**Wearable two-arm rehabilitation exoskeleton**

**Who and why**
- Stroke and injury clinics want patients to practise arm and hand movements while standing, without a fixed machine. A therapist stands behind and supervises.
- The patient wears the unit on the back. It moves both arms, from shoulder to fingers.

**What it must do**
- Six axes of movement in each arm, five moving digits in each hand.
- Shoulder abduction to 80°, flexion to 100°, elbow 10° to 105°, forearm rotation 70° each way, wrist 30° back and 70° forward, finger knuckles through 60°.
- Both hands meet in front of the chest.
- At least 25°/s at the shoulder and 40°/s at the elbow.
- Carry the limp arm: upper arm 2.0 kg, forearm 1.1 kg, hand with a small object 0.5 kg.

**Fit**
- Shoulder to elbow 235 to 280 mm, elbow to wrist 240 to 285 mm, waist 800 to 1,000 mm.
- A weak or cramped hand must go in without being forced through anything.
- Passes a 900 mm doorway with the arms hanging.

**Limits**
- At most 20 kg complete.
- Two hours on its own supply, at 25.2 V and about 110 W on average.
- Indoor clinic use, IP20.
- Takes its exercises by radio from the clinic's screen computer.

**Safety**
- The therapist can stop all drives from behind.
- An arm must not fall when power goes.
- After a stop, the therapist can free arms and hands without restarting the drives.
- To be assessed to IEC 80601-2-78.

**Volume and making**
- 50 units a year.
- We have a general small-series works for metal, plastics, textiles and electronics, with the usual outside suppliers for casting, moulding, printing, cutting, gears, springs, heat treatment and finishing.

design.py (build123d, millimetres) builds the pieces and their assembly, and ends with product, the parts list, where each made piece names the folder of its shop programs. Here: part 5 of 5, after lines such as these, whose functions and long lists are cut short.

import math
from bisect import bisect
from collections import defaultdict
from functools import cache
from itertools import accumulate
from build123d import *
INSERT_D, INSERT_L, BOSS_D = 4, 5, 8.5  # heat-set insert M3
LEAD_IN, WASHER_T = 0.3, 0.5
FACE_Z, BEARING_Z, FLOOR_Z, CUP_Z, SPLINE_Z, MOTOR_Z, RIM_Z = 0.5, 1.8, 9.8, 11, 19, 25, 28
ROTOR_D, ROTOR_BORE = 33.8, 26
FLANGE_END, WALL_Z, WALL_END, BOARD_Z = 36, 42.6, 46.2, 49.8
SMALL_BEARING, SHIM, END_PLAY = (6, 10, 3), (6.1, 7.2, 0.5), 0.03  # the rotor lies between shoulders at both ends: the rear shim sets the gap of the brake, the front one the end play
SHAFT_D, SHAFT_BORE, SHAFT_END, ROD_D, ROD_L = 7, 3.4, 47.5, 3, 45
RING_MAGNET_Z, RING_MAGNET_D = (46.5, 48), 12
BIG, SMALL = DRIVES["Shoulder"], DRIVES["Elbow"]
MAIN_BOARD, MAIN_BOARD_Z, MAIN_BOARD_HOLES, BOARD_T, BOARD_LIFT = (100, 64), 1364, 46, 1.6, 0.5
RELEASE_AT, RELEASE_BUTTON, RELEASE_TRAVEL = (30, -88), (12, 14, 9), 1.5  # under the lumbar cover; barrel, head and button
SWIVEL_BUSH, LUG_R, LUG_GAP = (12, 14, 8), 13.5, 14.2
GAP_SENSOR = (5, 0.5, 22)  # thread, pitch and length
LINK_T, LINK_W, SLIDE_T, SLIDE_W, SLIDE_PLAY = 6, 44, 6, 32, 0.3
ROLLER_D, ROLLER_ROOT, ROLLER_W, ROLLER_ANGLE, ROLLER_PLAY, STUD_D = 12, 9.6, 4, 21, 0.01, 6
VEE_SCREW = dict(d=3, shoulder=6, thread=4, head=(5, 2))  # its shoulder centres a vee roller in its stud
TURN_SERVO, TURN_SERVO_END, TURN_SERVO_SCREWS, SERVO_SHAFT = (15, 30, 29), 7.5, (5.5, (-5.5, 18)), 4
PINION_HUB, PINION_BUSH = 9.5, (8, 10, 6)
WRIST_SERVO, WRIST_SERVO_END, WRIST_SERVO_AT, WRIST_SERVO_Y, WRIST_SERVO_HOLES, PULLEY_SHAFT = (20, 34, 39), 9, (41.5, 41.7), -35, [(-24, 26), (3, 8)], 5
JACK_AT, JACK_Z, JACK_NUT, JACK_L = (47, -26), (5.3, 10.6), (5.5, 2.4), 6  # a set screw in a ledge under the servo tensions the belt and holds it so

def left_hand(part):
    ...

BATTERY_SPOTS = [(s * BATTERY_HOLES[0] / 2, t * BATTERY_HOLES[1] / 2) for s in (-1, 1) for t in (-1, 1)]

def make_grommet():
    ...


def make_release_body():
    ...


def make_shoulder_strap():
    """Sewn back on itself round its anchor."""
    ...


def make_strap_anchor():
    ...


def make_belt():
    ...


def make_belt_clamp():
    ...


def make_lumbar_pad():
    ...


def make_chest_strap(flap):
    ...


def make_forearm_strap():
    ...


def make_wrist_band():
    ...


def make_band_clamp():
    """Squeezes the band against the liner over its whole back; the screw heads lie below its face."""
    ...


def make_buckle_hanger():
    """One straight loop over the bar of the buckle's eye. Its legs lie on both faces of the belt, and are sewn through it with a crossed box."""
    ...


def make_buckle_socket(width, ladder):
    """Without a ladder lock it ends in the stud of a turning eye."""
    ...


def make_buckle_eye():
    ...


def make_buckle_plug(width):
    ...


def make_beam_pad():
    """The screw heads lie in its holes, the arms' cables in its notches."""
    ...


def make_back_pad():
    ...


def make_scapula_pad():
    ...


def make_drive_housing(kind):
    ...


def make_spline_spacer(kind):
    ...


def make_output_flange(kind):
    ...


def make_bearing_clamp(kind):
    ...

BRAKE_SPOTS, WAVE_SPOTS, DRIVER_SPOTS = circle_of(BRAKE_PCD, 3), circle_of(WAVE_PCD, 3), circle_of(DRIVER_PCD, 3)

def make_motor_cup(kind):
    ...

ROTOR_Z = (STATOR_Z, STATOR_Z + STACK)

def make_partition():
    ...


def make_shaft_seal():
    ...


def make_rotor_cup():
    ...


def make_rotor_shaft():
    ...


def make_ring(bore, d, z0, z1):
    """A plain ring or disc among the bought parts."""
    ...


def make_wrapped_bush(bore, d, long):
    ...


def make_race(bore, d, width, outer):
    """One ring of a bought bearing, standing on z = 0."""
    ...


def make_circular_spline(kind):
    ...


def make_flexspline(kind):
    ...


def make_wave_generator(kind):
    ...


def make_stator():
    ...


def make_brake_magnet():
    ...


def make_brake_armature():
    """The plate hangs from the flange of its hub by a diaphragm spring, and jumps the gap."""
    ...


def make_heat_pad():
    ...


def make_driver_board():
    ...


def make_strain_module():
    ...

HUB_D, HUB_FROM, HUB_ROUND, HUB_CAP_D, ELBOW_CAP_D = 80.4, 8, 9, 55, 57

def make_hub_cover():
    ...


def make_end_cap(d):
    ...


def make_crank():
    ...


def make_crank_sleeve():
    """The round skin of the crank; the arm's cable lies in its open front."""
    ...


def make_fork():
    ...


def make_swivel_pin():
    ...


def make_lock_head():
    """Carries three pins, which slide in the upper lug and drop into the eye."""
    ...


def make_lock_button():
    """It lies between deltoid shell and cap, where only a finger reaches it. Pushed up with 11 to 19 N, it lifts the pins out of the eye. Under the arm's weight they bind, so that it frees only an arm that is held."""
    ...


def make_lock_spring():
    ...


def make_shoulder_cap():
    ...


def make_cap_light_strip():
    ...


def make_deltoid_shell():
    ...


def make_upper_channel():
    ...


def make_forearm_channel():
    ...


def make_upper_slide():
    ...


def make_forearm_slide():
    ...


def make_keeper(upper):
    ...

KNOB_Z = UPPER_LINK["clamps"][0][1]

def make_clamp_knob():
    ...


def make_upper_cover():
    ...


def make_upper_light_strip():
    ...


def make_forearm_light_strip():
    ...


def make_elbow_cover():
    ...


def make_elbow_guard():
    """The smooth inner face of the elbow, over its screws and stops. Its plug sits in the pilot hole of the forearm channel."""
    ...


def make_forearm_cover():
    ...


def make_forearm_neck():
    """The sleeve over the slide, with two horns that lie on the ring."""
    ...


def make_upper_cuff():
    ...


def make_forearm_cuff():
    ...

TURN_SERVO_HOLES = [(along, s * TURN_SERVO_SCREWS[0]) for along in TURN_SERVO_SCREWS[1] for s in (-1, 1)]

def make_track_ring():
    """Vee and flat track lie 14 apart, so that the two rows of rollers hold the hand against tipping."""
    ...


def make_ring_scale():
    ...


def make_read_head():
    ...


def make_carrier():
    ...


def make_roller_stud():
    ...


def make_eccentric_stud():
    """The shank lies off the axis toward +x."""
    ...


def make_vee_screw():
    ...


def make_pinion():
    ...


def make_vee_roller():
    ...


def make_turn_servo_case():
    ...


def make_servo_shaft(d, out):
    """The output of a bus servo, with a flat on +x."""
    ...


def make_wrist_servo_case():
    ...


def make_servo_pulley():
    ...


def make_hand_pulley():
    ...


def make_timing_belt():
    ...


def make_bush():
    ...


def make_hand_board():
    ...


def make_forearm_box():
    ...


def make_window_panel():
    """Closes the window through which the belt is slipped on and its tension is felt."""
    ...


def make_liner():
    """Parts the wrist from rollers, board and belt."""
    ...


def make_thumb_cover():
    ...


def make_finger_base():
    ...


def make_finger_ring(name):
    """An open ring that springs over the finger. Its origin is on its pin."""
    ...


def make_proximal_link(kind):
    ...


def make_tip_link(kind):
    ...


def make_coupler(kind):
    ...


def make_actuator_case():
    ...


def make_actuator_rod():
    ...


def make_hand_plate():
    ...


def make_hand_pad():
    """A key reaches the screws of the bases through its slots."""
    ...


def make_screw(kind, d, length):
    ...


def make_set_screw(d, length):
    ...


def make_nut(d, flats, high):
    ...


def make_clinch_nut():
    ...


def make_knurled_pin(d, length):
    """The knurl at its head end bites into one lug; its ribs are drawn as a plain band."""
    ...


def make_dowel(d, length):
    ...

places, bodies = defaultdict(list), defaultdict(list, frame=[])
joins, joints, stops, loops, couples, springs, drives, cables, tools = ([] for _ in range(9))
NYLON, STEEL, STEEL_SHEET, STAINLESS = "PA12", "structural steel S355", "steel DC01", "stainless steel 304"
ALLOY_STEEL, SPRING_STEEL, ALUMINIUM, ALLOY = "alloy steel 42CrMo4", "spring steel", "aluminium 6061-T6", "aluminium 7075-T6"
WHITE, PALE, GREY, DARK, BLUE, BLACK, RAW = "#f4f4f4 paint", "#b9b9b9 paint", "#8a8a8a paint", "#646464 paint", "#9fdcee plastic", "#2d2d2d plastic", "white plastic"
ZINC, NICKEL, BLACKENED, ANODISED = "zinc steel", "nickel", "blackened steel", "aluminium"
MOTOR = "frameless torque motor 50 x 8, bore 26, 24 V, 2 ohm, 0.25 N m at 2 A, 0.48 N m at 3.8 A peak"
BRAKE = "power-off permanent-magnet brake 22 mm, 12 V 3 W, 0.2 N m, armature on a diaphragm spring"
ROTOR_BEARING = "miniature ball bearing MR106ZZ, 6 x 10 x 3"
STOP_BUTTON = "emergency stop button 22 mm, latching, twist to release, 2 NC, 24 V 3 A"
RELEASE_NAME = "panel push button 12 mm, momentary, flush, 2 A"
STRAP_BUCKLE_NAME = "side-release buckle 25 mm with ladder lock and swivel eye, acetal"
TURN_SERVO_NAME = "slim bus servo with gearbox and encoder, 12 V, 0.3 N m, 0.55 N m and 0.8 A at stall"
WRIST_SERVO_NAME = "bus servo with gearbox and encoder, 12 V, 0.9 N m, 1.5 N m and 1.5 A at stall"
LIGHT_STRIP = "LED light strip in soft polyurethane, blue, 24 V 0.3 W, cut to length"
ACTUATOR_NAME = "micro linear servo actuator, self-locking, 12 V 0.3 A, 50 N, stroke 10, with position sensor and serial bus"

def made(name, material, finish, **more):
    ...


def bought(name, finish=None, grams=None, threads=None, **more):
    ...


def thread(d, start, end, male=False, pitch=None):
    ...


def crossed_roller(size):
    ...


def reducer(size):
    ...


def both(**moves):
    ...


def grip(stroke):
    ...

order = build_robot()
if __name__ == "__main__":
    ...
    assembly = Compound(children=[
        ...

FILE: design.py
        *[at * make_release_body() for at in places["Release body"]],  # Release body
        *[at * make_ring(0, RELEASE_BUTTON[2], -1, 1.8) for at in places["Release button"]],  # Release button
        *[at * make_nut(RELEASE_BUTTON[0], 14, 3) for at in places["Release nut"]],  # Release nut
        *[at * make_back_pad() for at in places["Back pad"]],  # Back pad
        *[at * make_scapula_pad() for at in places["Scapula pad"]],  # Scapula pad
        *[at * make_beam_pad() for at in places["Beam pad"]],  # Beam pad
        *[at * make_lumbar_pad() for at in places["Lumbar pad"]],  # Lumbar pad
        *[at * make_shoulder_strap() for at in places["Shoulder strap"]],  # Shoulder strap
        *[at * make_strap_anchor() for at in places["Strap anchor"]],  # Strap anchor
        *[at * make_belt() for at in places["Belt"]],  # Belt
        *[at * make_belt_clamp() for at in places["Belt clamp"]],  # Belt clamp
        *[at * make_chest_strap(False) for at in places["Chest strap"]],  # Chest strap
        *[at * make_chest_strap(True) for at in places["Chest flap"]],  # Chest flap
        *[at * make_buckle_hanger() for at in places["Buckle hanger"]],  # Buckle hanger
        *[at * make_buckle_socket(25, False) for at in places["Strap buckle socket"]],  # Strap buckle socket
        *[at * make_buckle_plug(25) for at in places["Strap buckle plug"]],  # Strap buckle plug
        *[at * make_buckle_eye() for at in places["Strap buckle eye"]],  # Strap buckle eye
        *[at * make_buckle_socket(50, True) for at in places["Belt buckle socket"]],  # Belt buckle socket
        *[at * make_buckle_plug(50) for at in places["Belt buckle plug"]],  # Belt buckle plug
        *[at * make_drive_housing("Shoulder") for at in places["Shoulder housing"]],  # Shoulder housing
        *[at * make_output_flange("Shoulder") for at in places["Shoulder flange"]],  # Shoulder flange
        *[at * make_spline_spacer("Shoulder") for at in places["Shoulder spacer"]],  # Shoulder spacer
        *[at * make_bearing_clamp("Shoulder") for at in places["Shoulder bearing clamp"]],  # Shoulder bearing clamp
        *[at * make_motor_cup("Shoulder") for at in places["Shoulder motor cup"]],  # Shoulder motor cup
        *[at * make_race(BIG["bore"], BIG["race"], FLOOR_Z - BEARING_Z, False) for at in places["Shoulder bearing inner ring"]],  # Shoulder bearing inner ring
        *[at * make_race(BIG["bore"], BIG["race"], FLOOR_Z - BEARING_Z, True) for at in places["Shoulder bearing outer ring"]],  # Shoulder bearing outer ring
        *[at * make_circular_spline("Shoulder") for at in places["Shoulder circular spline"]],  # Shoulder circular spline
        *[at * make_flexspline("Shoulder") for at in places["Shoulder flexspline"]],  # Shoulder flexspline
        *[at * make_wave_generator("Shoulder") for at in places["Shoulder wave generator"]],  # Shoulder wave generator
        *[at * make_drive_housing("Elbow") for at in places["Elbow housing"]],  # Elbow housing
        *[at * make_output_flange("Elbow") for at in places["Elbow flange"]],  # Elbow flange
        *[at * make_spline_spacer("Elbow") for at in places["Elbow spacer"]],  # Elbow spacer
        *[at * make_bearing_clamp("Elbow") for at in places["Elbow bearing clamp"]],  # Elbow bearing clamp
        *[at * make_motor_cup("Elbow") for at in places["Elbow motor cup"]],  # Elbow motor cup
        *[at * make_race(SMALL["bore"], SMALL["race"], FLOOR_Z - BEARING_Z, False) for at in places["Elbow bearing inner ring"]],  # Elbow bearing inner ring
        *[at * make_race(SMALL["bore"], SMALL["race"], FLOOR_Z - BEARING_Z, True) for at in places["Elbow bearing outer ring"]],  # Elbow bearing outer ring
        *[at * make_circular_spline("Elbow") for at in places["Elbow circular spline"]],  # Elbow circular spline
        *[at * make_flexspline("Elbow") for at in places["Elbow flexspline"]],  # Elbow flexspline
        *[at * make_wave_generator("Elbow") for at in places["Elbow wave generator"]],  # Elbow wave generator
        *[at * make_rotor_cup() for at in places["Rotor cup"]],  # Rotor cup
        *[at * make_rotor_shaft() for at in places["Rotor shaft"]],  # Rotor shaft
        *[at * make_partition() for at in places["Partition"]],  # Partition
        *[at * make_shaft_seal() for at in places["Shaft seal"]],  # Shaft seal
        *[at * make_ring(*SHIM[:2], 0, SHIM[2]) for at in places["Shim ring"]],  # Shim ring
        *[at * make_stator() for at in places["Stator"]],  # Stator
        *[at * make_ring(ROTOR_BORE, ROTOR_D, *ROTOR_Z) for at in places["Rotor"]],  # Rotor
        *[at * make_brake_magnet() for at in places["Brake"]],  # Brake
        *[at * make_brake_armature() for at in places["Brake armature"]],  # Brake armature
        *[at * make_race(*SMALL_BEARING, False) for at in places["Rotor bearing inner ring"]],  # Rotor bearing inner ring
        *[at * make_race(*SMALL_BEARING, True) for at in places["Rotor bearing outer ring"]],  # Rotor bearing outer ring
        *[at * make_ring(SMALL_BEARING[0] + 0.05, RING_MAGNET_D, *RING_MAGNET_Z) for at in places["Ring magnet"]],  # Ring magnet
        *[at * make_dowel(ROD_D, ROD_L) for at in places["Sensor rod"]],  # Sensor rod
        *[at * make_ring(0, ROD_D, SHAFT_END, SHAFT_END + 1) for at in places["Sensor magnet"]],  # Sensor magnet
        *[at * make_heat_pad() for at in places["Heat pad"]],  # Heat pad
        *[at * make_driver_board() for at in places["Driver board"]],  # Driver board
        *[at * make_hub_cover() for at in places["Hub cover"]],  # Hub cover
        *[at * make_end_cap(HUB_CAP_D) for at in places["Hub cap"]],  # Hub cap
        *[at * make_end_cap(ELBOW_CAP_D) for at in places["Elbow cap"]],  # Elbow cap
        *[at * make_crank() for at in places["Right crank"]],  # Right crank
        *[at * left_hand(make_crank()) for at in places["Left crank"]],  # Left crank
        *[at * make_crank_sleeve() for at in places["Right crank sleeve"]],  # Right crank sleeve
        *[at * left_hand(make_crank_sleeve()) for at in places["Left crank sleeve"]],  # Left crank sleeve
        *[at * make_fork() for at in places["Right fork"]],  # Right fork
        *[at * left_hand(make_fork()) for at in places["Left fork"]],  # Left fork
        *[at * make_swivel_pin() for at in places["Swivel pin"]],  # Swivel pin
        *[at * make_wrapped_bush(*SWIVEL_BUSH) for at in places["Swivel bush"]],  # Swivel bush
        *[at * make_lock_head() for at in places["Lock head"]],  # Lock head
        *[at * make_lock_button() for at in places["Lock button"]],  # Lock button
        *[at * make_lock_spring() for at in places["Lock spring"]],  # Lock spring
        *[at * make_ring(0, GAP_SENSOR[0], 0, GAP_SENSOR[2]) for at in places["Gap sensor"]],  # Gap sensor
        *[at * make_shoulder_cap() for at in places["Right shoulder cap"]],  # Right shoulder cap
        *[at * left_hand(make_shoulder_cap()) for at in places["Left shoulder cap"]],  # Left shoulder cap
        *[at * make_cap_light_strip() for at in places["Right cap light strip"]],  # Right cap light strip
        *[at * left_hand(make_cap_light_strip()) for at in places["Left cap light strip"]],  # Left cap light strip
        *[at * make_deltoid_shell() for at in places["Right deltoid shell"]],  # Right deltoid shell
        *[at * left_hand(make_deltoid_shell()) for at in places["Left deltoid shell"]],  # Left deltoid shell
        *[at * make_upper_channel() for at in places["Upper channel"]],  # Upper channel
        *[at * make_upper_slide() for at in places["Upper slide"]],  # Upper slide
        *[at * make_keeper(True) for at in places["Upper keeper"]],  # Upper keeper
        *[at * make_keeper(False) for at in places["Forearm keeper"]],  # Forearm keeper
        *[at * make_strain_module() for at in places["Strain module"]],  # Strain module
        *[at * make_clamp_knob() for at in places["Clamp knob"]],  # Clamp knob
        *[at * make_upper_cover() for at in places["Right upper cover"]],  # Right upper cover
        *[at * left_hand(make_upper_cover()) for at in places["Left upper cover"]],  # Left upper cover
        *[at * make_upper_light_strip() for at in places["Upper light strip"]],  # Upper light strip
        *[at * make_upper_cuff() for at in places["Right upper cuff"]],  # Right upper cuff
        *[at * left_hand(make_upper_cuff()) for at in places["Left upper cuff"]],  # Left upper cuff
        *[at * make_elbow_cover() for at in places["Right elbow cover"]],  # Right elbow cover
        *[at * left_hand(make_elbow_cover()) for at in places["Left elbow cover"]],  # Left elbow cover
        *[at * make_forearm_channel() for at in places["Forearm channel"]],  # Forearm channel
        *[at * make_forearm_slide() for at in places["Forearm slide"]],  # Forearm slide
        *[at * make_forearm_neck() for at in places["Forearm neck"]],  # Forearm neck
        *[at * make_forearm_cover() for at in places["Right forearm cover"]],  # Right forearm cover
        *[at * left_hand(make_forearm_cover()) for at in places["Left forearm cover"]],  # Left forearm cover
        *[at * make_forearm_light_strip() for at in places["Forearm light strip"]],  # Forearm light strip
        *[at * make_elbow_guard() for at in places["Elbow guard"]],  # Elbow guard
        *[at * make_forearm_cuff() for at in places["Forearm cuff"]],  # Forearm cuff
        *[at * make_forearm_strap() for at in places["Forearm strap"]],  # Forearm strap
        *[at * make_track_ring() for at in places["Track ring"]],  # Track ring
        *[at * make_carrier() for at in places["Carrier"]],  # Carrier
        *[at * make_roller_stud() for at in places["Roller stud"]],  # Roller stud
        *[at * make_eccentric_stud() for at in places["Eccentric stud"]],  # Eccentric stud
        *[at * make_ring(STUD_D, ROLLER_D, 0, ROLLER_W) for at in places["Track roller"]],  # Track roller
        *[at * make_wrapped_bush(*PINION_BUSH) for at in places["Pinion bush"]],  # Pinion bush
        *[at * make_ring_scale() for at in places["Ring scale"]],  # Ring scale
        *[at * make_read_head() for at in places["Read head"]],  # Read head
        *[at * make_pinion() for at in places["Pinion"]],  # Pinion
        *[at * make_vee_roller() for at in places["Vee roller"]],  # Vee roller
        *[at * make_turn_servo_case() for at in places["Turn servo case"]],  # Turn servo case
        *[at * make_servo_shaft(SERVO_SHAFT, 13) for at in places["Turn servo shaft"]],  # Turn servo shaft
        *[at * make_wrist_servo_case() for at in places["Wrist servo case"]],  # Wrist servo case
        *[at * make_servo_shaft(PULLEY_SHAFT, 10) for at in places["Wrist servo shaft"]],  # Wrist servo shaft
        *[at * make_servo_pulley() for at in places["Servo pulley"]],  # Servo pulley
        *[at * make_hand_pulley() for at in places["Hand pulley"]],  # Hand pulley
        *[at * make_timing_belt() for at in places["Timing belt"]],  # Timing belt
        *[at * make_bush() for at in places["Wrist bush"]],  # Wrist bush
        *[at * make_forearm_box() for at in places["Right forearm box"]],  # Right forearm box
        *[at * left_hand(make_forearm_box()) for at in places["Left forearm box"]],  # Left forearm box
        *[at * make_liner() for at in places["Right liner"]],  # Right liner
        *[at * left_hand(make_liner()) for at in places["Left liner"]],  # Left liner
        *[at * make_window_panel() for at in places["Window panel"]],  # Window panel
        *[at * make_thumb_cover() for at in places["Right thumb cover"]],  # Right thumb cover
        *[at * left_hand(make_thumb_cover()) for at in places["Left thumb cover"]],  # Left thumb cover
        *[at * make_wrist_band() for at in places["Wrist band"]],  # Wrist band
        *[at * make_band_clamp() for at in places["Band clamp"]],  # Band clamp
        *[at * make_hand_board() for at in places["Hand board"]],  # Hand board
        *[at * make_hand_plate() for at in places["Right hand plate"]],  # Right hand plate
        *[at * left_hand(make_hand_plate()) for at in places["Left hand plate"]],  # Left hand plate
        *[at * make_hand_pad() for at in places["Hand pad"]],  # Hand pad
        *[at * make_finger_base() for at in places["Finger base"]],  # Finger base
        *[at * make_proximal_link("Finger") for at in places["Finger proximal link"]],  # Finger proximal link
        *[at * make_tip_link("Finger") for at in places["Finger tip link"]],  # Finger tip link
        *[at * make_coupler("Finger") for at in places["Finger coupler"]],  # Finger coupler
        *[at * make_proximal_link("Thumb") for at in places["Thumb proximal link"]],  # Thumb proximal link
        *[at * make_tip_link("Thumb") for at in places["Thumb tip link"]],  # Thumb tip link
        *[at * make_coupler("Thumb") for at in places["Thumb coupler"]],  # Thumb coupler
        *[at * make_finger_ring("Finger proximal") for at in places["Finger proximal ring"]],  # Finger proximal ring
        *[at * make_finger_ring("Finger tip") for at in places["Finger tip ring"]],  # Finger tip ring
        *[at * make_finger_ring("Thumb tip") for at in places["Thumb tip ring"]],  # Thumb tip ring
        *[at * make_actuator_case() for at in places["Actuator case"]],  # Actuator case
        *[at * make_actuator_rod() for at in places["Actuator rod"]],  # Actuator rod
        *[at * make_screw("ISO4762", 2, 5) for at in places["Cap screw M2x5"]],  # Cap screw M2x5
        *[at * make_screw("ISO4762", 2, 6) for at in places["Cap screw M2x6"]],  # Cap screw M2x6
        *[at * make_screw("ISO4762", 2, 10) for at in places["Cap screw M2x10, thread lock"]],  # Cap screw M2x10, thread lock
        *[at * make_screw("ISO4762", 2, 16) for at in places["Cap screw M2x16, thread lock"]],  # Cap screw M2x16, thread lock
        *[at * make_screw("ISO4762", 2.5, 6) for at in places["Cap screw M2.5x6, thread lock"]],  # Cap screw M2.5x6, thread lock
        *[at * make_screw("ISO4762", 2.5, 10) for at in places["Cap screw M2.5x10, thread lock"]],  # Cap screw M2.5x10, thread lock
        *[at * make_screw("ISO4762", 2.5, 16) for at in places["Cap screw M2.5x16, thread lock"]],  # Cap screw M2.5x16, thread lock
        *[at * make_screw("ISO4762", 2.5, 25) for at in places["Cap screw M2.5x25"]],  # Cap screw M2.5x25
        *[at * make_screw("ISO4762", 3, 10) for at in places["Cap screw M3x10, thread lock"]],  # Cap screw M3x10, thread lock
        *[at * make_screw("ISO4762", 3, 16) for at in places["Cap screw M3x16"]],  # Cap screw M3x16
        *[at * make_screw("ISO4762", 3, 25) for at in places["Cap screw M3x25"]],  # Cap screw M3x25
        *[at * make_screw("ISO4762", 3, 35) for at in places["Cap screw M3x35"]],  # Cap screw M3x35
        *[at * make_screw("ISO4762", 4, 10) for at in places["Cap screw M4x10, thread lock"]],  # Cap screw M4x10, thread lock
        *[at * make_screw("ISO4762", 5, 12) for at in places["Cap screw M5x12"]],  # Cap screw M5x12
        *[at * make_screw("ISO7380", 3, 6) for at in places["Button screw M3x6"]],  # Button screw M3x6
        *[at * make_screw("ISO7380", 3, 6) for at in places["Button screw M3x6, thread lock"]],  # Button screw M3x6, thread lock
        *[at * make_screw("ISO7380", 3, 8) for at in places["Button screw M3x8"]],  # Button screw M3x8
        *[at * make_screw("ISO7380", 3, 8) for at in places["Button screw M3x8, thread lock"]],  # Button screw M3x8, thread lock
        *[at * make_screw("ISO7380", 3, 10) for at in places["Button screw M3x10, thread lock"]],  # Button screw M3x10, thread lock
        *[at * make_screw("ISO7380", 3, 12) for at in places["Button screw M3x12, thread lock"]],  # Button screw M3x12, thread lock
        *[at * make_screw("ISO7380", 3, 16) for at in places["Button screw M3x16"]],  # Button screw M3x16
        *[at * make_screw("ISO7380", 3, 25) for at in places["Button screw M3x25"]],  # Button screw M3x25
        *[at * make_screw("ISO7380", 4, 8) for at in places["Button screw M4x8"]],  # Button screw M4x8
        *[at * make_screw("ISO7380", 4, 10) for at in places["Button screw M4x10, thread lock"]],  # Button screw M4x10, thread lock
        *[at * make_screw("ISO7380", 4, 12) for at in places["Button screw M4x12, thread lock"]],  # Button screw M4x12, thread lock
        *[at * make_screw("ISO7380", 5, 12) for at in places["Button screw M5x12, thread lock"]],  # Button screw M5x12, thread lock
        *[at * make_screw("ISO7380", 5, 16) for at in places["Button screw M5x16"]],  # Button screw M5x16
        *[at * make_screw("ISO7380", 5, 20) for at in places["Button screw M5x20, thread lock"]],  # Button screw M5x20, thread lock
        *[at * make_screw("TAPPING", 2.2, 6.5) for at in places["Tapping screw 2.2x6.5"]],  # Tapping screw 2.2x6.5
        *[at * make_screw("TAPPING", 2.9, 9.5) for at in places["Tapping screw 2.9x9.5"]],  # Tapping screw 2.9x9.5
        *[at * make_vee_screw() for at in places["Shoulder screw 3x6, thread lock"]],  # Shoulder screw 3x6, thread lock
        *[at * make_set_screw(3, 3) for at in places["Set screw M3x3, thread lock"]],  # Set screw M3x3, thread lock
        *[at * make_set_screw(3, JACK_L) for at in places["Set screw M3x6, thread lock"]],  # Set screw M3x6, thread lock
        *[at * make_nut(3, *JACK_NUT) for at in places["Nut M3"]],  # Nut M3
        *[at * make_clinch_nut() for at in places["Clinch nut M4"]],  # Clinch nut M4
        *[at * make_ring(5.3, 10, 0, 1) for at in places["Washer M5"]],  # Washer M5
        *[at * make_ring(3.2, 7, 0, WASHER_T) for at in places["Washer M3"]],  # Washer M3
        *[at * make_ring(2.7, 6, 0, WASHER_T) for at in places["Washer M2.5"]],  # Washer M2.5
        *[at * make_ring(3, INSERT_D, -INSERT_L, 0) for at in places["Insert M3"]],  # Insert M3
        *[at * make_ring(0, 6, 0, 2) for at in places["Magnet"]],  # Magnet
        *[at * make_dowel(2, 10) for at in places["Dowel 2x10"]],  # Dowel 2x10
        *[at * make_dowel(2, 16) for at in places["Dowel 2x16"]],  # Dowel 2x16
        *[at * make_dowel(3, 8) for at in places["Dowel 3x8"]],  # Dowel 3x8
        *[at * make_dowel(3, 16) for at in places["Dowel 3x16"]],  # Dowel 3x16
        *[at * make_dowel(3, 18) for at in places["Dowel 3x18"]],  # Dowel 3x18
        *[at * make_dowel(4, 18) for at in places["Dowel 4x18"]],  # Dowel 4x18
        *[at * make_knurled_pin(2, 10) for at in places["Knurled pin 2x10"]],  # Knurled pin 2x10
        *[at * make_knurled_pin(2, 16) for at in places["Knurled pin 2x16"]],  # Knurled pin 2x16
        *[at * make_knurled_pin(4, 14) for at in places["Knurled pin 4x14"]],  # Knurled pin 4x14
        *[at * make_ring(3.2, 7, 0, BOARD_LIFT) for at in places["Nylon washer M3"]],  # Nylon washer M3
        *[at * make_grommet() for at in places["Grommet"]],  # Grommet
    ])

    product = {
        "name": "Wearable upper-limb rehabilitation exoskeleton",
        "yearly": 50,
        "pieces": {
            "Spine rail": made("Spine rail", STEEL, ZINC),
            "Crossbeam": made("Crossbeam", STEEL, ZINC),
            "Back plate": made("Back plate", STEEL_SHEET, ZINC),
            "Battery": bought("lithium-ion battery pack 25.2 V 10 Ah 30 A with protection, thermistor, main switch, charging socket and XT30 lead", "black plastic", 1500, [thread(4, (*at, 0), (*at, 8)) for at in BATTERY_SPOTS]),
            "Reserve battery": bought("lithium-ion battery pack 18 V 0.7 Ah 2 A, five cells 14500, with protection and lead", "black plastic", 115),
            "Main board": made("Main board", "FR4", "green plastic"),
            "Back shell": made("Back shell", NYLON, WHITE),
            "Lumbar cover": made("Lumbar cover", NYLON, WHITE),
            "Yoke": made("Yoke", NYLON, WHITE),
            "Neck pad": made("Neck pad", NYLON, GREY),
            "Right upper inset": made("Right upper inset", NYLON, GREY),
            "Left upper inset": made("Left upper inset", NYLON, GREY),
            "Right lower inset": made("Right lower inset", NYLON, PALE),
            "Left lower inset": made("Left lower inset", NYLON, PALE),
            "Back light strip": bought(LIGHT_STRIP, BLUE, 3, material="rubber"),
            "Charging door": made("Charging door", NYLON, PALE),
            "Light ring": bought("LED halo ring 60 mm, blue, 24 V 1 W", BLUE, 6),
            "Knob collar": made("Knob collar", NYLON, DARK),
            "Stop button body": bought(STOP_BUTTON, "black plastic", 28, [thread(22, (0, 0, 0), (0, 0, -12), True, 1)]),
            "Stop button head": bought(STOP_BUTTON, "#b4b4b4 plastic", 9),
            "Stop button nut": bought("fixing nut M22 x 1 of the stop button", "black plastic", 2, [thread(22, (0, 0, 0), (0, 0, -6), False, 1)]),
            "Release body": bought(RELEASE_NAME, "stainless steel", 5, [thread(RELEASE_BUTTON[0], (0, 0, 0), (0, 0, -12), True, 0.75)]),
            "Release button": bought(RELEASE_NAME, "stainless steel", 0.8),
            "Release nut": bought("fixing nut M12 x 0.75 of the push button", "nickel", 1.1, [thread(RELEASE_BUTTON[0], (0, 0, 0), (0, 0, 3), False, 0.75)]),
            "Back pad": made("Back pad", "foam", BLACK),
            "Scapula pad": made("Scapula pad", "foam", BLACK),
            "Beam pad": made("Beam pad", "foam", BLACK),
            "Lumbar pad": made("Lumbar pad", "foam", BLACK),
            "Shoulder strap": made("Shoulder strap", "fabric", BLACK),
            "Strap anchor": made("Strap anchor", STEEL, ZINC),
            "Belt": made("Belt", "fabric", BLACK),
            "Belt clamp": made("Belt clamp", STEEL_SHEET, ZINC),
            "Chest strap": made("Chest strap", "fabric", BLACK),
            "Chest flap": made("Chest flap", "fabric", BLACK),
            "Buckle hanger": made("Buckle hanger", "fabric", BLACK),
            "Strap buckle socket": bought(STRAP_BUCKLE_NAME, "#8c8c8c plastic", 3.4),
            "Strap buckle plug": bought(STRAP_BUCKLE_NAME, "#8c8c8c plastic", 2.8),
            "Strap buckle eye": bought(STRAP_BUCKLE_NAME, "#8c8c8c plastic", 2.4),
            "Belt buckle socket": bought("side-release buckle 50 mm with two ladder locks, acetal", "black plastic", 12.2),
            "Belt buckle plug": bought("side-release buckle 50 mm with two ladder locks, acetal", "black plastic", 10.8),
            "Shoulder housing": made("Shoulder housing", ALLOY_STEEL, NICKEL),
            "Shoulder flange": made("Shoulder flange", ALLOY_STEEL, BLACKENED),
            "Shoulder spacer": made("Shoulder spacer", ALLOY_STEEL, BLACKENED),
            "Shoulder bearing clamp": made("Shoulder bearing clamp", SPRING_STEEL, BLACKENED),
            "Shoulder motor cup": made("Shoulder motor cup", ALUMINIUM, ANODISED),
            "Shoulder bearing inner ring": bought(crossed_roller(BIG), "steel", 31),
            "Shoulder bearing outer ring": bought(crossed_roller(BIG), "steel", 37),
            "Shoulder circular spline": bought(reducer(BIG), "steel", 88),
            "Shoulder flexspline": bought(reducer(BIG), "steel", 22),
            "Shoulder wave generator": bought(reducer(BIG), "steel", 62),
            "Elbow housing": made("Elbow housing", ALLOY_STEEL, PALE),
            "Elbow flange": made("Elbow flange", ALLOY_STEEL, BLACKENED),
            "Elbow spacer": made("Elbow spacer", ALLOY_STEEL, BLACKENED),
            "Elbow bearing clamp": made("Elbow bearing clamp", SPRING_STEEL, BLACKENED),
            "Elbow motor cup": made("Elbow motor cup", ALUMINIUM, ANODISED),
            "Elbow bearing inner ring": bought(crossed_roller(SMALL), "steel", 24),
            "Elbow bearing outer ring": bought(crossed_roller(SMALL), "steel", 30),
            "Elbow circular spline": bought(reducer(SMALL), "steel", 62),
            "Elbow flexspline": bought(reducer(SMALL), "steel", 16),
            "Elbow wave generator": bought(reducer(SMALL), "steel", 42),
            "Rotor cup": made("Rotor cup", ALLOY_STEEL, BLACKENED),
            "Rotor shaft": made("Rotor shaft", ALLOY_STEEL, BLACKENED),
            "Partition": made("Partition", ALUMINIUM, ANODISED),
            "Shaft seal": bought("rotary shaft seal 16 x 22 x 3, springless, NBR", "black rubber", 1, material="rubber NBR"),
            "Shim ring": bought("bearing shim ring 6 x 7.2, steel, picked from 0.3 to 0.7", "steel", material="spring steel"),
            "Stator": bought(MOTOR, "copper", 83),
            "Rotor": bought(MOTOR, "blackened steel", 22),
            "Brake": bought(BRAKE, "blackened steel", 24, [thread(2, (*at, WALL_Z), (*at, WALL_Z - 6)) for at in BRAKE_SPOTS]),
            "Brake armature": bought(BRAKE, "steel", 5),
            "Rotor bearing inner ring": bought(ROTOR_BEARING, "steel", 0.3),
            "Rotor bearing outer ring": bought(ROTOR_BEARING, "steel", 0.5),
            "Ring magnet": bought("encoder ring magnet 12 x 6 x 1.5, four poles on its rim", "nickel", 1),
            "Sensor rod": bought("ISO2338 3x45"),
            "Sensor magnet": bought("encoder magnet 3 x 1, magnetised across", "nickel", 0.05),
            "Heat pad": bought("thermal pad, self-adhesive acrylic gap filler, 3 W/mK", "grey rubber", 0.5, material="rubber"),
            "Driver board": made("Driver board", "FR4", "green plastic"),
            "Hub cover": made("Hub cover", NYLON, WHITE),
            "Hub cap": made("Hub cap", NYLON, PALE),
            "Elbow cap": made("Elbow cap", NYLON, PALE),
            "Right crank": made("Right crank", ALLOY_STEEL, WHITE),
            "Left crank": made("Left crank", ALLOY_STEEL, WHITE),
            "Right crank sleeve": made("Right crank sleeve", NYLON, WHITE),
            "Left crank sleeve": made("Left crank sleeve", NYLON, WHITE),
            "Right fork": made("Right fork", ALLOY_STEEL, WHITE),
            "Left fork": made("Left fork", ALLOY_STEEL, WHITE),
            "Swivel pin": made("Swivel pin", ALLOY_STEEL, BLACKENED),
            "Swivel bush": bought("wrapped composite bush 12 x 14 x 8, steel with bronze and PTFE", "steel", 2.4),
            "Lock head": made("Lock head", STEEL, BLACKENED),
            "Lock button": made("Lock button", ALUMINIUM, ANODISED),
            "Lock spring": made("Lock spring", STAINLESS, "stainless steel"),
            "Gap sensor": bought("inductive distance sensor M5 x 0.5, analogue, 0 to 1.5 mm, 24 V 10 mA, set with thread lock", "stainless steel", 3, [thread(GAP_SENSOR[0], (0, 0, 0), (0, 0, GAP_SENSOR[2]), True, GAP_SENSOR[1])]),
            "Right shoulder cap": made("Right shoulder cap", NYLON, WHITE),
            "Left shoulder cap": made("Left shoulder cap", NYLON, WHITE),
            "Right cap light strip": bought(LIGHT_STRIP, BLUE, 1.5, material="rubber"),
            "Left cap light strip": bought(LIGHT_STRIP, BLUE, 1.5, material="rubber"),
            "Right deltoid shell": made("Right deltoid shell", NYLON, GREY),
            "Left deltoid shell": made("Left deltoid shell", NYLON, GREY),
            "Upper channel": made("Upper channel", ALLOY_STEEL, NICKEL, threads=[thread(5, (-LINK_T, 0, KNOB_Z), (0, 0, KNOB_Z))]),
            "Upper slide": made("Upper slide", STEEL, ZINC),
            "Upper keeper": made("Upper keeper", STAINLESS, "stainless steel"),
            "Forearm keeper": made("Forearm keeper", STAINLESS, "stainless steel"),
            "Strain module": bought("bonded strain-gauge module: three full bridges with a 24-bit converter, 3.3 V 10 mA", "black plastic", 0.5),
            "Clamp knob": made("Clamp knob", "stainless steel 303", "stainless steel", threads=[thread(5, (0, 0, -5.5), (0, 0, -11.5), True)]),
            "Right upper cover": made("Right upper cover", NYLON, WHITE),
            "Left upper cover": made("Left upper cover", NYLON, WHITE),
            "Upper light strip": bought(LIGHT_STRIP, BLUE, 0.6, material="rubber"),
            "Right upper cuff": made("Right upper cuff", NYLON, GREY),
            "Left upper cuff": made("Left upper cuff", NYLON, GREY),
            "Right elbow cover": made("Right elbow cover", NYLON, PALE),
            "Left elbow cover": made("Left elbow cover", NYLON, PALE),
            "Forearm channel": made("Forearm channel", STEEL, NICKEL),
            "Forearm slide": made("Forearm slide", ALLOY, ANODISED),
            "Forearm neck": made("Forearm neck", NYLON, PALE),
            "Right forearm cover": made("Right forearm cover", NYLON, WHITE),
            "Left forearm cover": made("Left forearm cover", NYLON, WHITE),
            "Forearm light strip": bought(LIGHT_STRIP, BLUE, 0.6, material="rubber"),
            "Elbow guard": made("Elbow guard", NYLON, GREY),
            "Forearm cuff": made("Forearm cuff", NYLON, GREY),
            "Forearm strap": made("Forearm strap", "fabric", "#969696 plastic"),
            "Track ring": made("Track ring", ALLOY_STEEL, BLACKENED),
            "Carrier": made("Carrier", ALLOY, ANODISED),
            "Roller stud": made("Roller stud", ALLOY_STEEL, BLACKENED),
            "Eccentric stud": made("Eccentric stud", ALLOY_STEEL, BLACKENED),
            "Track roller": bought("track roller with ball bearing, 6 x 12 x 4", "steel", 1.7),
            "Pinion bush": bought("wrapped composite bush 8 x 10 x 6, steel with bronze and PTFE", "steel", 1.2),
            "Ring scale": bought("absolute magnetic scale, self-adhesive rubber tape 5.5 x 0.8, cut to length", "black rubber", 2, material="rubber"),
            "Read head": bought("read head for the absolute magnetic scale, 12 V 20 mA, serial bus", "black plastic", 2),
            "Pinion": made("Pinion", ALLOY_STEEL, BLACKENED),
            "Vee roller": bought("V-groove track roller, ball bearing 3 x 12 x 4", "steel", 2.5),
            "Turn servo case": bought(TURN_SERVO_NAME, "black plastic", 36, [thread(2, (*at, 0), (*at, 6)) for at in TURN_SERVO_HOLES]),
            "Turn servo shaft": bought(TURN_SERVO_NAME, "steel", 3),
            "Wrist servo case": bought(WRIST_SERVO_NAME, "#8c8c8c plastic", 56, [thread(2.5, (x, s * WRIST_SERVO[0] / 2, z), (x, s * (WRIST_SERVO[0] / 2 - 7), z)) for s in (-1, 1) for x, z in WRIST_SERVO_HOLES]),
            "Wrist servo shaft": bought(WRIST_SERVO_NAME, "steel", 4),
            "Servo pulley": bought("timing pulley 3GT, 16 teeth, 6 mm belt, D bore 5, without hub", "aluminium", 4, material="aluminium 6061-T6"),
            "Hand pulley": made("Hand pulley", NYLON, RAW),
            "Timing belt": bought("toothed belt 204-3GT-6, 3 mm pitch", "black rubber", 3, material="rubber"),
            "Wrist bush": bought("flanged plain bush 4 x 5.5 x 4, flange 9.5, plastic", "dark grey plastic", 0.12, material="filled pa6 with solid lubricant"),
            "Right forearm box": made("Right forearm box", NYLON, PALE),
            "Left forearm box": made("Left forearm box", NYLON, PALE),
            "Right liner": made("Right liner", NYLON, GREY),
            "Left liner": made("Left liner", NYLON, GREY),
            "Window panel": made("Window panel", NYLON, GREY),
            "Right thumb cover": made("Right thumb cover", NYLON, WHITE),
            "Left thumb cover": made("Left thumb cover", NYLON, WHITE),
            "Wrist band": made("Wrist band", "fabric", "#6e6e6e plastic"),
            "Band clamp": made("Band clamp", NYLON, RAW),
            "Hand board": made("Hand board", "FR4", "green plastic"),
            "Right hand plate": made("Right hand plate", NYLON, RAW),
            "Left hand plate": made("Left hand plate", NYLON, RAW),
            "Hand pad": made("Hand pad", "foam", "#969696 plastic"),
            "Finger base": made("Finger base", NYLON, RAW),
            "Finger proximal link": made("Finger proximal link", NYLON, RAW),
            "Finger tip link": made("Finger tip link", NYLON, RAW),
            "Finger coupler": made("Finger coupler", NYLON, RAW),
            "Thumb proximal link": made("Thumb proximal link", NYLON, RAW),
            "Thumb tip link": made("Thumb tip link", NYLON, RAW),
            "Thumb coupler": made("Thumb coupler", NYLON, RAW),
            "Finger proximal ring": made("Finger proximal ring", NYLON, RAW),
            "Finger tip ring": made("Finger tip ring", NYLON, RAW),
            "Thumb tip ring": made("Thumb tip ring", NYLON, RAW),
            "Actuator case": bought(ACTUATOR_NAME, "#b4b4b4 plastic", 16),
            "Actuator rod": bought(ACTUATOR_NAME, "steel", 2),
            "Cap screw M2x5": bought("ISO4762 M2x5"),
            "Cap screw M2x6": bought("ISO4762 M2x6"),
            "Cap screw M2x10, thread lock": bought("ISO4762 M2x10"),
            "Cap screw M2x16, thread lock": bought("ISO4762 M2x16"),
            "Cap screw M2.5x6, thread lock": bought("ISO4762 M2.5x6"),
            "Cap screw M2.5x10, thread lock": bought("ISO4762 M2.5x10"),
            "Cap screw M2.5x16, thread lock": bought("ISO4762 M2.5x16"),
            "Cap screw M2.5x25": bought("ISO4762 M2.5x25"),
            "Cap screw M3x10, thread lock": bought("ISO4762 M3x10"),
            "Cap screw M3x16": bought("ISO4762 M3x16"),
            "Cap screw M3x25": bought("ISO4762 M3x25"),
            "Cap screw M3x35": bought("ISO4762 M3x35"),
            "Cap screw M4x10, thread lock": bought("ISO4762 M4x10"),
            "Cap screw M5x12": bought("ISO4762 M5x12"),
            "Button screw M3x6": bought("ISO7380 M3x6"),
            "Button screw M3x6, thread lock": bought("ISO7380 M3x6"),
            "Button screw M3x8": bought("ISO7380 M3x8"),
            "Button screw M3x8, thread lock": bought("ISO7380 M3x8"),
            "Button screw M3x10, thread lock": bought("ISO7380 M3x10"),
            "Button screw M3x12, thread lock": bought("ISO7380 M3x12"),
            "Button screw M3x16": bought("ISO7380 M3x16"),
            "Button screw M3x25": bought("ISO7380 M3x25"),
            "Button screw M4x8": bought("ISO7380 M4x8"),
            "Button screw M4x10, thread lock": bought("ISO7380 M4x10"),
            "Button screw M4x12, thread lock": bought("ISO7380 M4x12"),
            "Button screw M5x12, thread lock": bought("ISO7380 M5x12"),

            "Button screw M5x16": bought("ISO7380 M5x16"),
            "Button screw M5x20, thread lock": bought("ISO7380 M5x20"),
            "Tapping screw 2.2x6.5": bought("TAPPING 2.2x6.5"),
            "Tapping screw 2.9x9.5": bought("TAPPING 2.9x9.5"),
            "Shoulder screw 3x6, thread lock": bought("shoulder screw 3 x 6, M2, 12.9", "blackened steel", 0.7, [thread(2, (0, 0, -VEE_SCREW["shoulder"]), (0, 0, -VEE_SCREW["shoulder"] - VEE_SCREW["thread"]), True)]),
            "Set screw M3x3, thread lock": bought("ISO4026 M3x3"),
            "Set screw M3x6, thread lock": bought("ISO4026 M3x6"),
            "Nut M3": bought("ISO4032 M3"),
            "Clinch nut M4": bought("CLINCH M4"),
            "Washer M5": bought("ISO7089 M5"),
            "Washer M3": bought("ISO7089 M3"),
            "Washer M2.5": bought("ISO7089 M2.5"),
            "Insert M3": bought("INSERT M3x5"),
            "Magnet": bought("MAGNET 6x2"),
            "Dowel 2x10": bought("ISO2338 2x10"),
            "Dowel 2x16": bought("ISO2338 2x16"),
            "Dowel 3x8": bought("hardened dowel pin 3 m6 x 8, steel, ISO 8734", "steel", material="bearing steel 100Cr6"),
            "Dowel 3x16": bought("hardened dowel pin 3 m6 x 16, steel, ISO 8734", "steel", material="bearing steel 100Cr6"),
            "Dowel 3x18": bought("hardened dowel pin 3 m6 x 18, steel, ISO 8734", "steel", material="bearing steel 100Cr6"),
            "Dowel 4x18": bought("hardened dowel pin 4 m6 x 18, steel, ISO 8734", "steel", material="bearing steel 100Cr6"),
            "Knurled pin 2x10": bought("hinge pin 2 x 10 for plastics, stainless, straight knurl at one end", "stainless steel", material="stainless steel 303"),
            "Knurled pin 2x16": bought("hinge pin 2 x 16 for plastics, stainless, straight knurl at one end", "stainless steel", material="stainless steel 303"),
            "Knurled pin 4x14": bought("hinge pin 4 x 14 for plastics, stainless, straight knurl at one end", "stainless steel", material="stainless steel 303"),
            "Nylon washer M3": bought("NYLON M3"),
            "Grommet": bought("slit rubber grommet for a 14 mm hole, 14 x 8, 10 mm panel", "black rubber", 1.5, material="rubber"),
        },
        "bodies": dict(bodies),
        "joins": joins,
        "joints": joints,
        "stops": stops,
        "loops": loops,
        "couples": couples,
        "springs": springs,
        "drives": drives,
        "tools": tools,
        # Rails. Battery: 25.2 V (29.4 when full; the controller stops work at 21), 30 A, through its two-core 5 mm lead and the 25 A fuse to the main board. Logic: 3.3 V, 0.5 A, made from it there.
        #   Drive rail: 25.2 V, 23 A, through two transistor switches in series. Each has its own contact of the stop button (four 1.3 mm cores) and its own enable from the controller,
        #   which watches the rail behind each, tests both at every start, and enables them again after a stop only on a reset at the screen.
        #   The switches bring the rail up at 2.3 V/ms, set by a capacitor from gate to drain, so that its 1.3 mF draw about 3 A.
        #   Release rails, right and left: 25.2 V, 0.5 A, from the battery through a 1.5 A fuse and a push button (two 1.1 mm cores). While it is held, the three brakes of that arm open, with the motors dead.
        #   Before it opens its brake, each driver board shorts the motor's windings through the lower transistors of its bridge, so that a raised arm sinks slowly.
        #   Reserve: 18 V, 0.7 Ah (two 1.1 mm cores). It feeds the release rails alone, ahead of their fuses, when the battery is dead; a diode in each supply keeps the two apart.
        #   The main board charges it to 20 V from the battery, and the controller starts no exercise while it is under 19 V.
        #   Brake rail: 12 V, 0.25 A, made on each driver board from the drive rail or the release rail, and steady from 15 to 30 V at its input.
        #   Hand rail: 12 V, 4 A, made from the drive rail on each hand board; 3.8 A with all seven motors stalled (0.8 + 1.5 + 5 x 0.3). Each driver and hand board makes its own 3.3 V.
        # Sums. 48 N m at 160 : 1 and 30 N m at 100 : 1, each at 70 %, ask 0.43 N m or 3.4 A of the motor; at full speed that is 60 W, or 2.4 A from the rail. Brake, lights and logic add 0.2 A, the hand takes 2 A.
        #   With everything at its peak a hub takes 2.6 A and an arm 7.2 A (3.1 and 8.6 at 21 V), the robot 19.6 A (23).
        # Bus. It carries drive rail, release rail and CAN. The 4 mm cables (two cores of 0.34 mm2 for each pole and three fine ones, 10 A) run to each hub behind a 5 A fuse and to each shoulder behind a 10 A fuse.
        #   From the shoulder three loose ribbons of flexible circuit run on to the elbow, each 8 wide with one layer of 70 um copper: plus, ground, and the fine tracks. A pole has 0.52 mm2,
        #   and warms by 8 K at the 5.5 A that elbow and hand take at most, by 27 K at the 10 A of the arm's fuse. Three ribbons of 4 mm and 35 um take 2.4 A on to the hand, behind the 3.15 A fuse of the elbow's hand outlet.
        #   They are wound like clock springs round the motors, and roll in a lane round the forearm's ring. Each ends in soldered, potted tails of round wire with crimped plugs.
        #   All six driver boards are alike, so that plugs with nothing to serve stay empty.
        # Hub, shoulder and elbow: the motor is plugged into its driver board's 8 A bridge by three 1 mm cores, the brake into its brake switch by two of 0.6, so that it closes when the rail falls.
        #   Two angle sensors under the board read the ring magnet of the rotor and the rod magnet of the output.
        #   The wearer's effort is measured behind the gears, by the strain modules on the upper channel (shoulder's board) and the upper slide (elbow's board). The gap sensor (shoulder's board) tells the swivel's setting.
        #   An arm is driven only while that sensor reads one of the four settings. At the inward one the controller ends abduction at 18, short of the yoke.
        # Forearm and wrist servos (three 1 mm cores), the read head of the forearm's scale (three of 0.6) and the five digit actuators (three of 0.7) hang on the hand board's 12 V serial bus.
        # Lights (two cores, behind a 250 mA fuse): ring and back strip on the main board, cap and upper strips on the shoulder's board, forearm strip on the elbow's. The gap sensor is behind the same fuse. Posture sensor and radio are on the main board.
        "cables": cables,
        "order": order,
        "show": [
            {"move": both(abduction=45, flexion=20, elbow=15), "seconds": 1.5},
            {"move": both(abduction=10, flexion=60, wrist_flexion=-25) | grip(-1), "seconds": 1.4},
            {"move": both(flexion=25, elbow=75, forearm_turn=-65, wrist_flexion=35) | grip(6), "seconds": 1.8},
            {"move": both(abduction=0, flexion=0, elbow=0, forearm_turn=0, wrist_flexion=0) | grip(0), "seconds": 1.7},
        ],
        "stands": False,
        "spec": {"grams": 18100, "volts": 25.2, "watts": 110, "run_hours": 2, "ip": 20},
    }
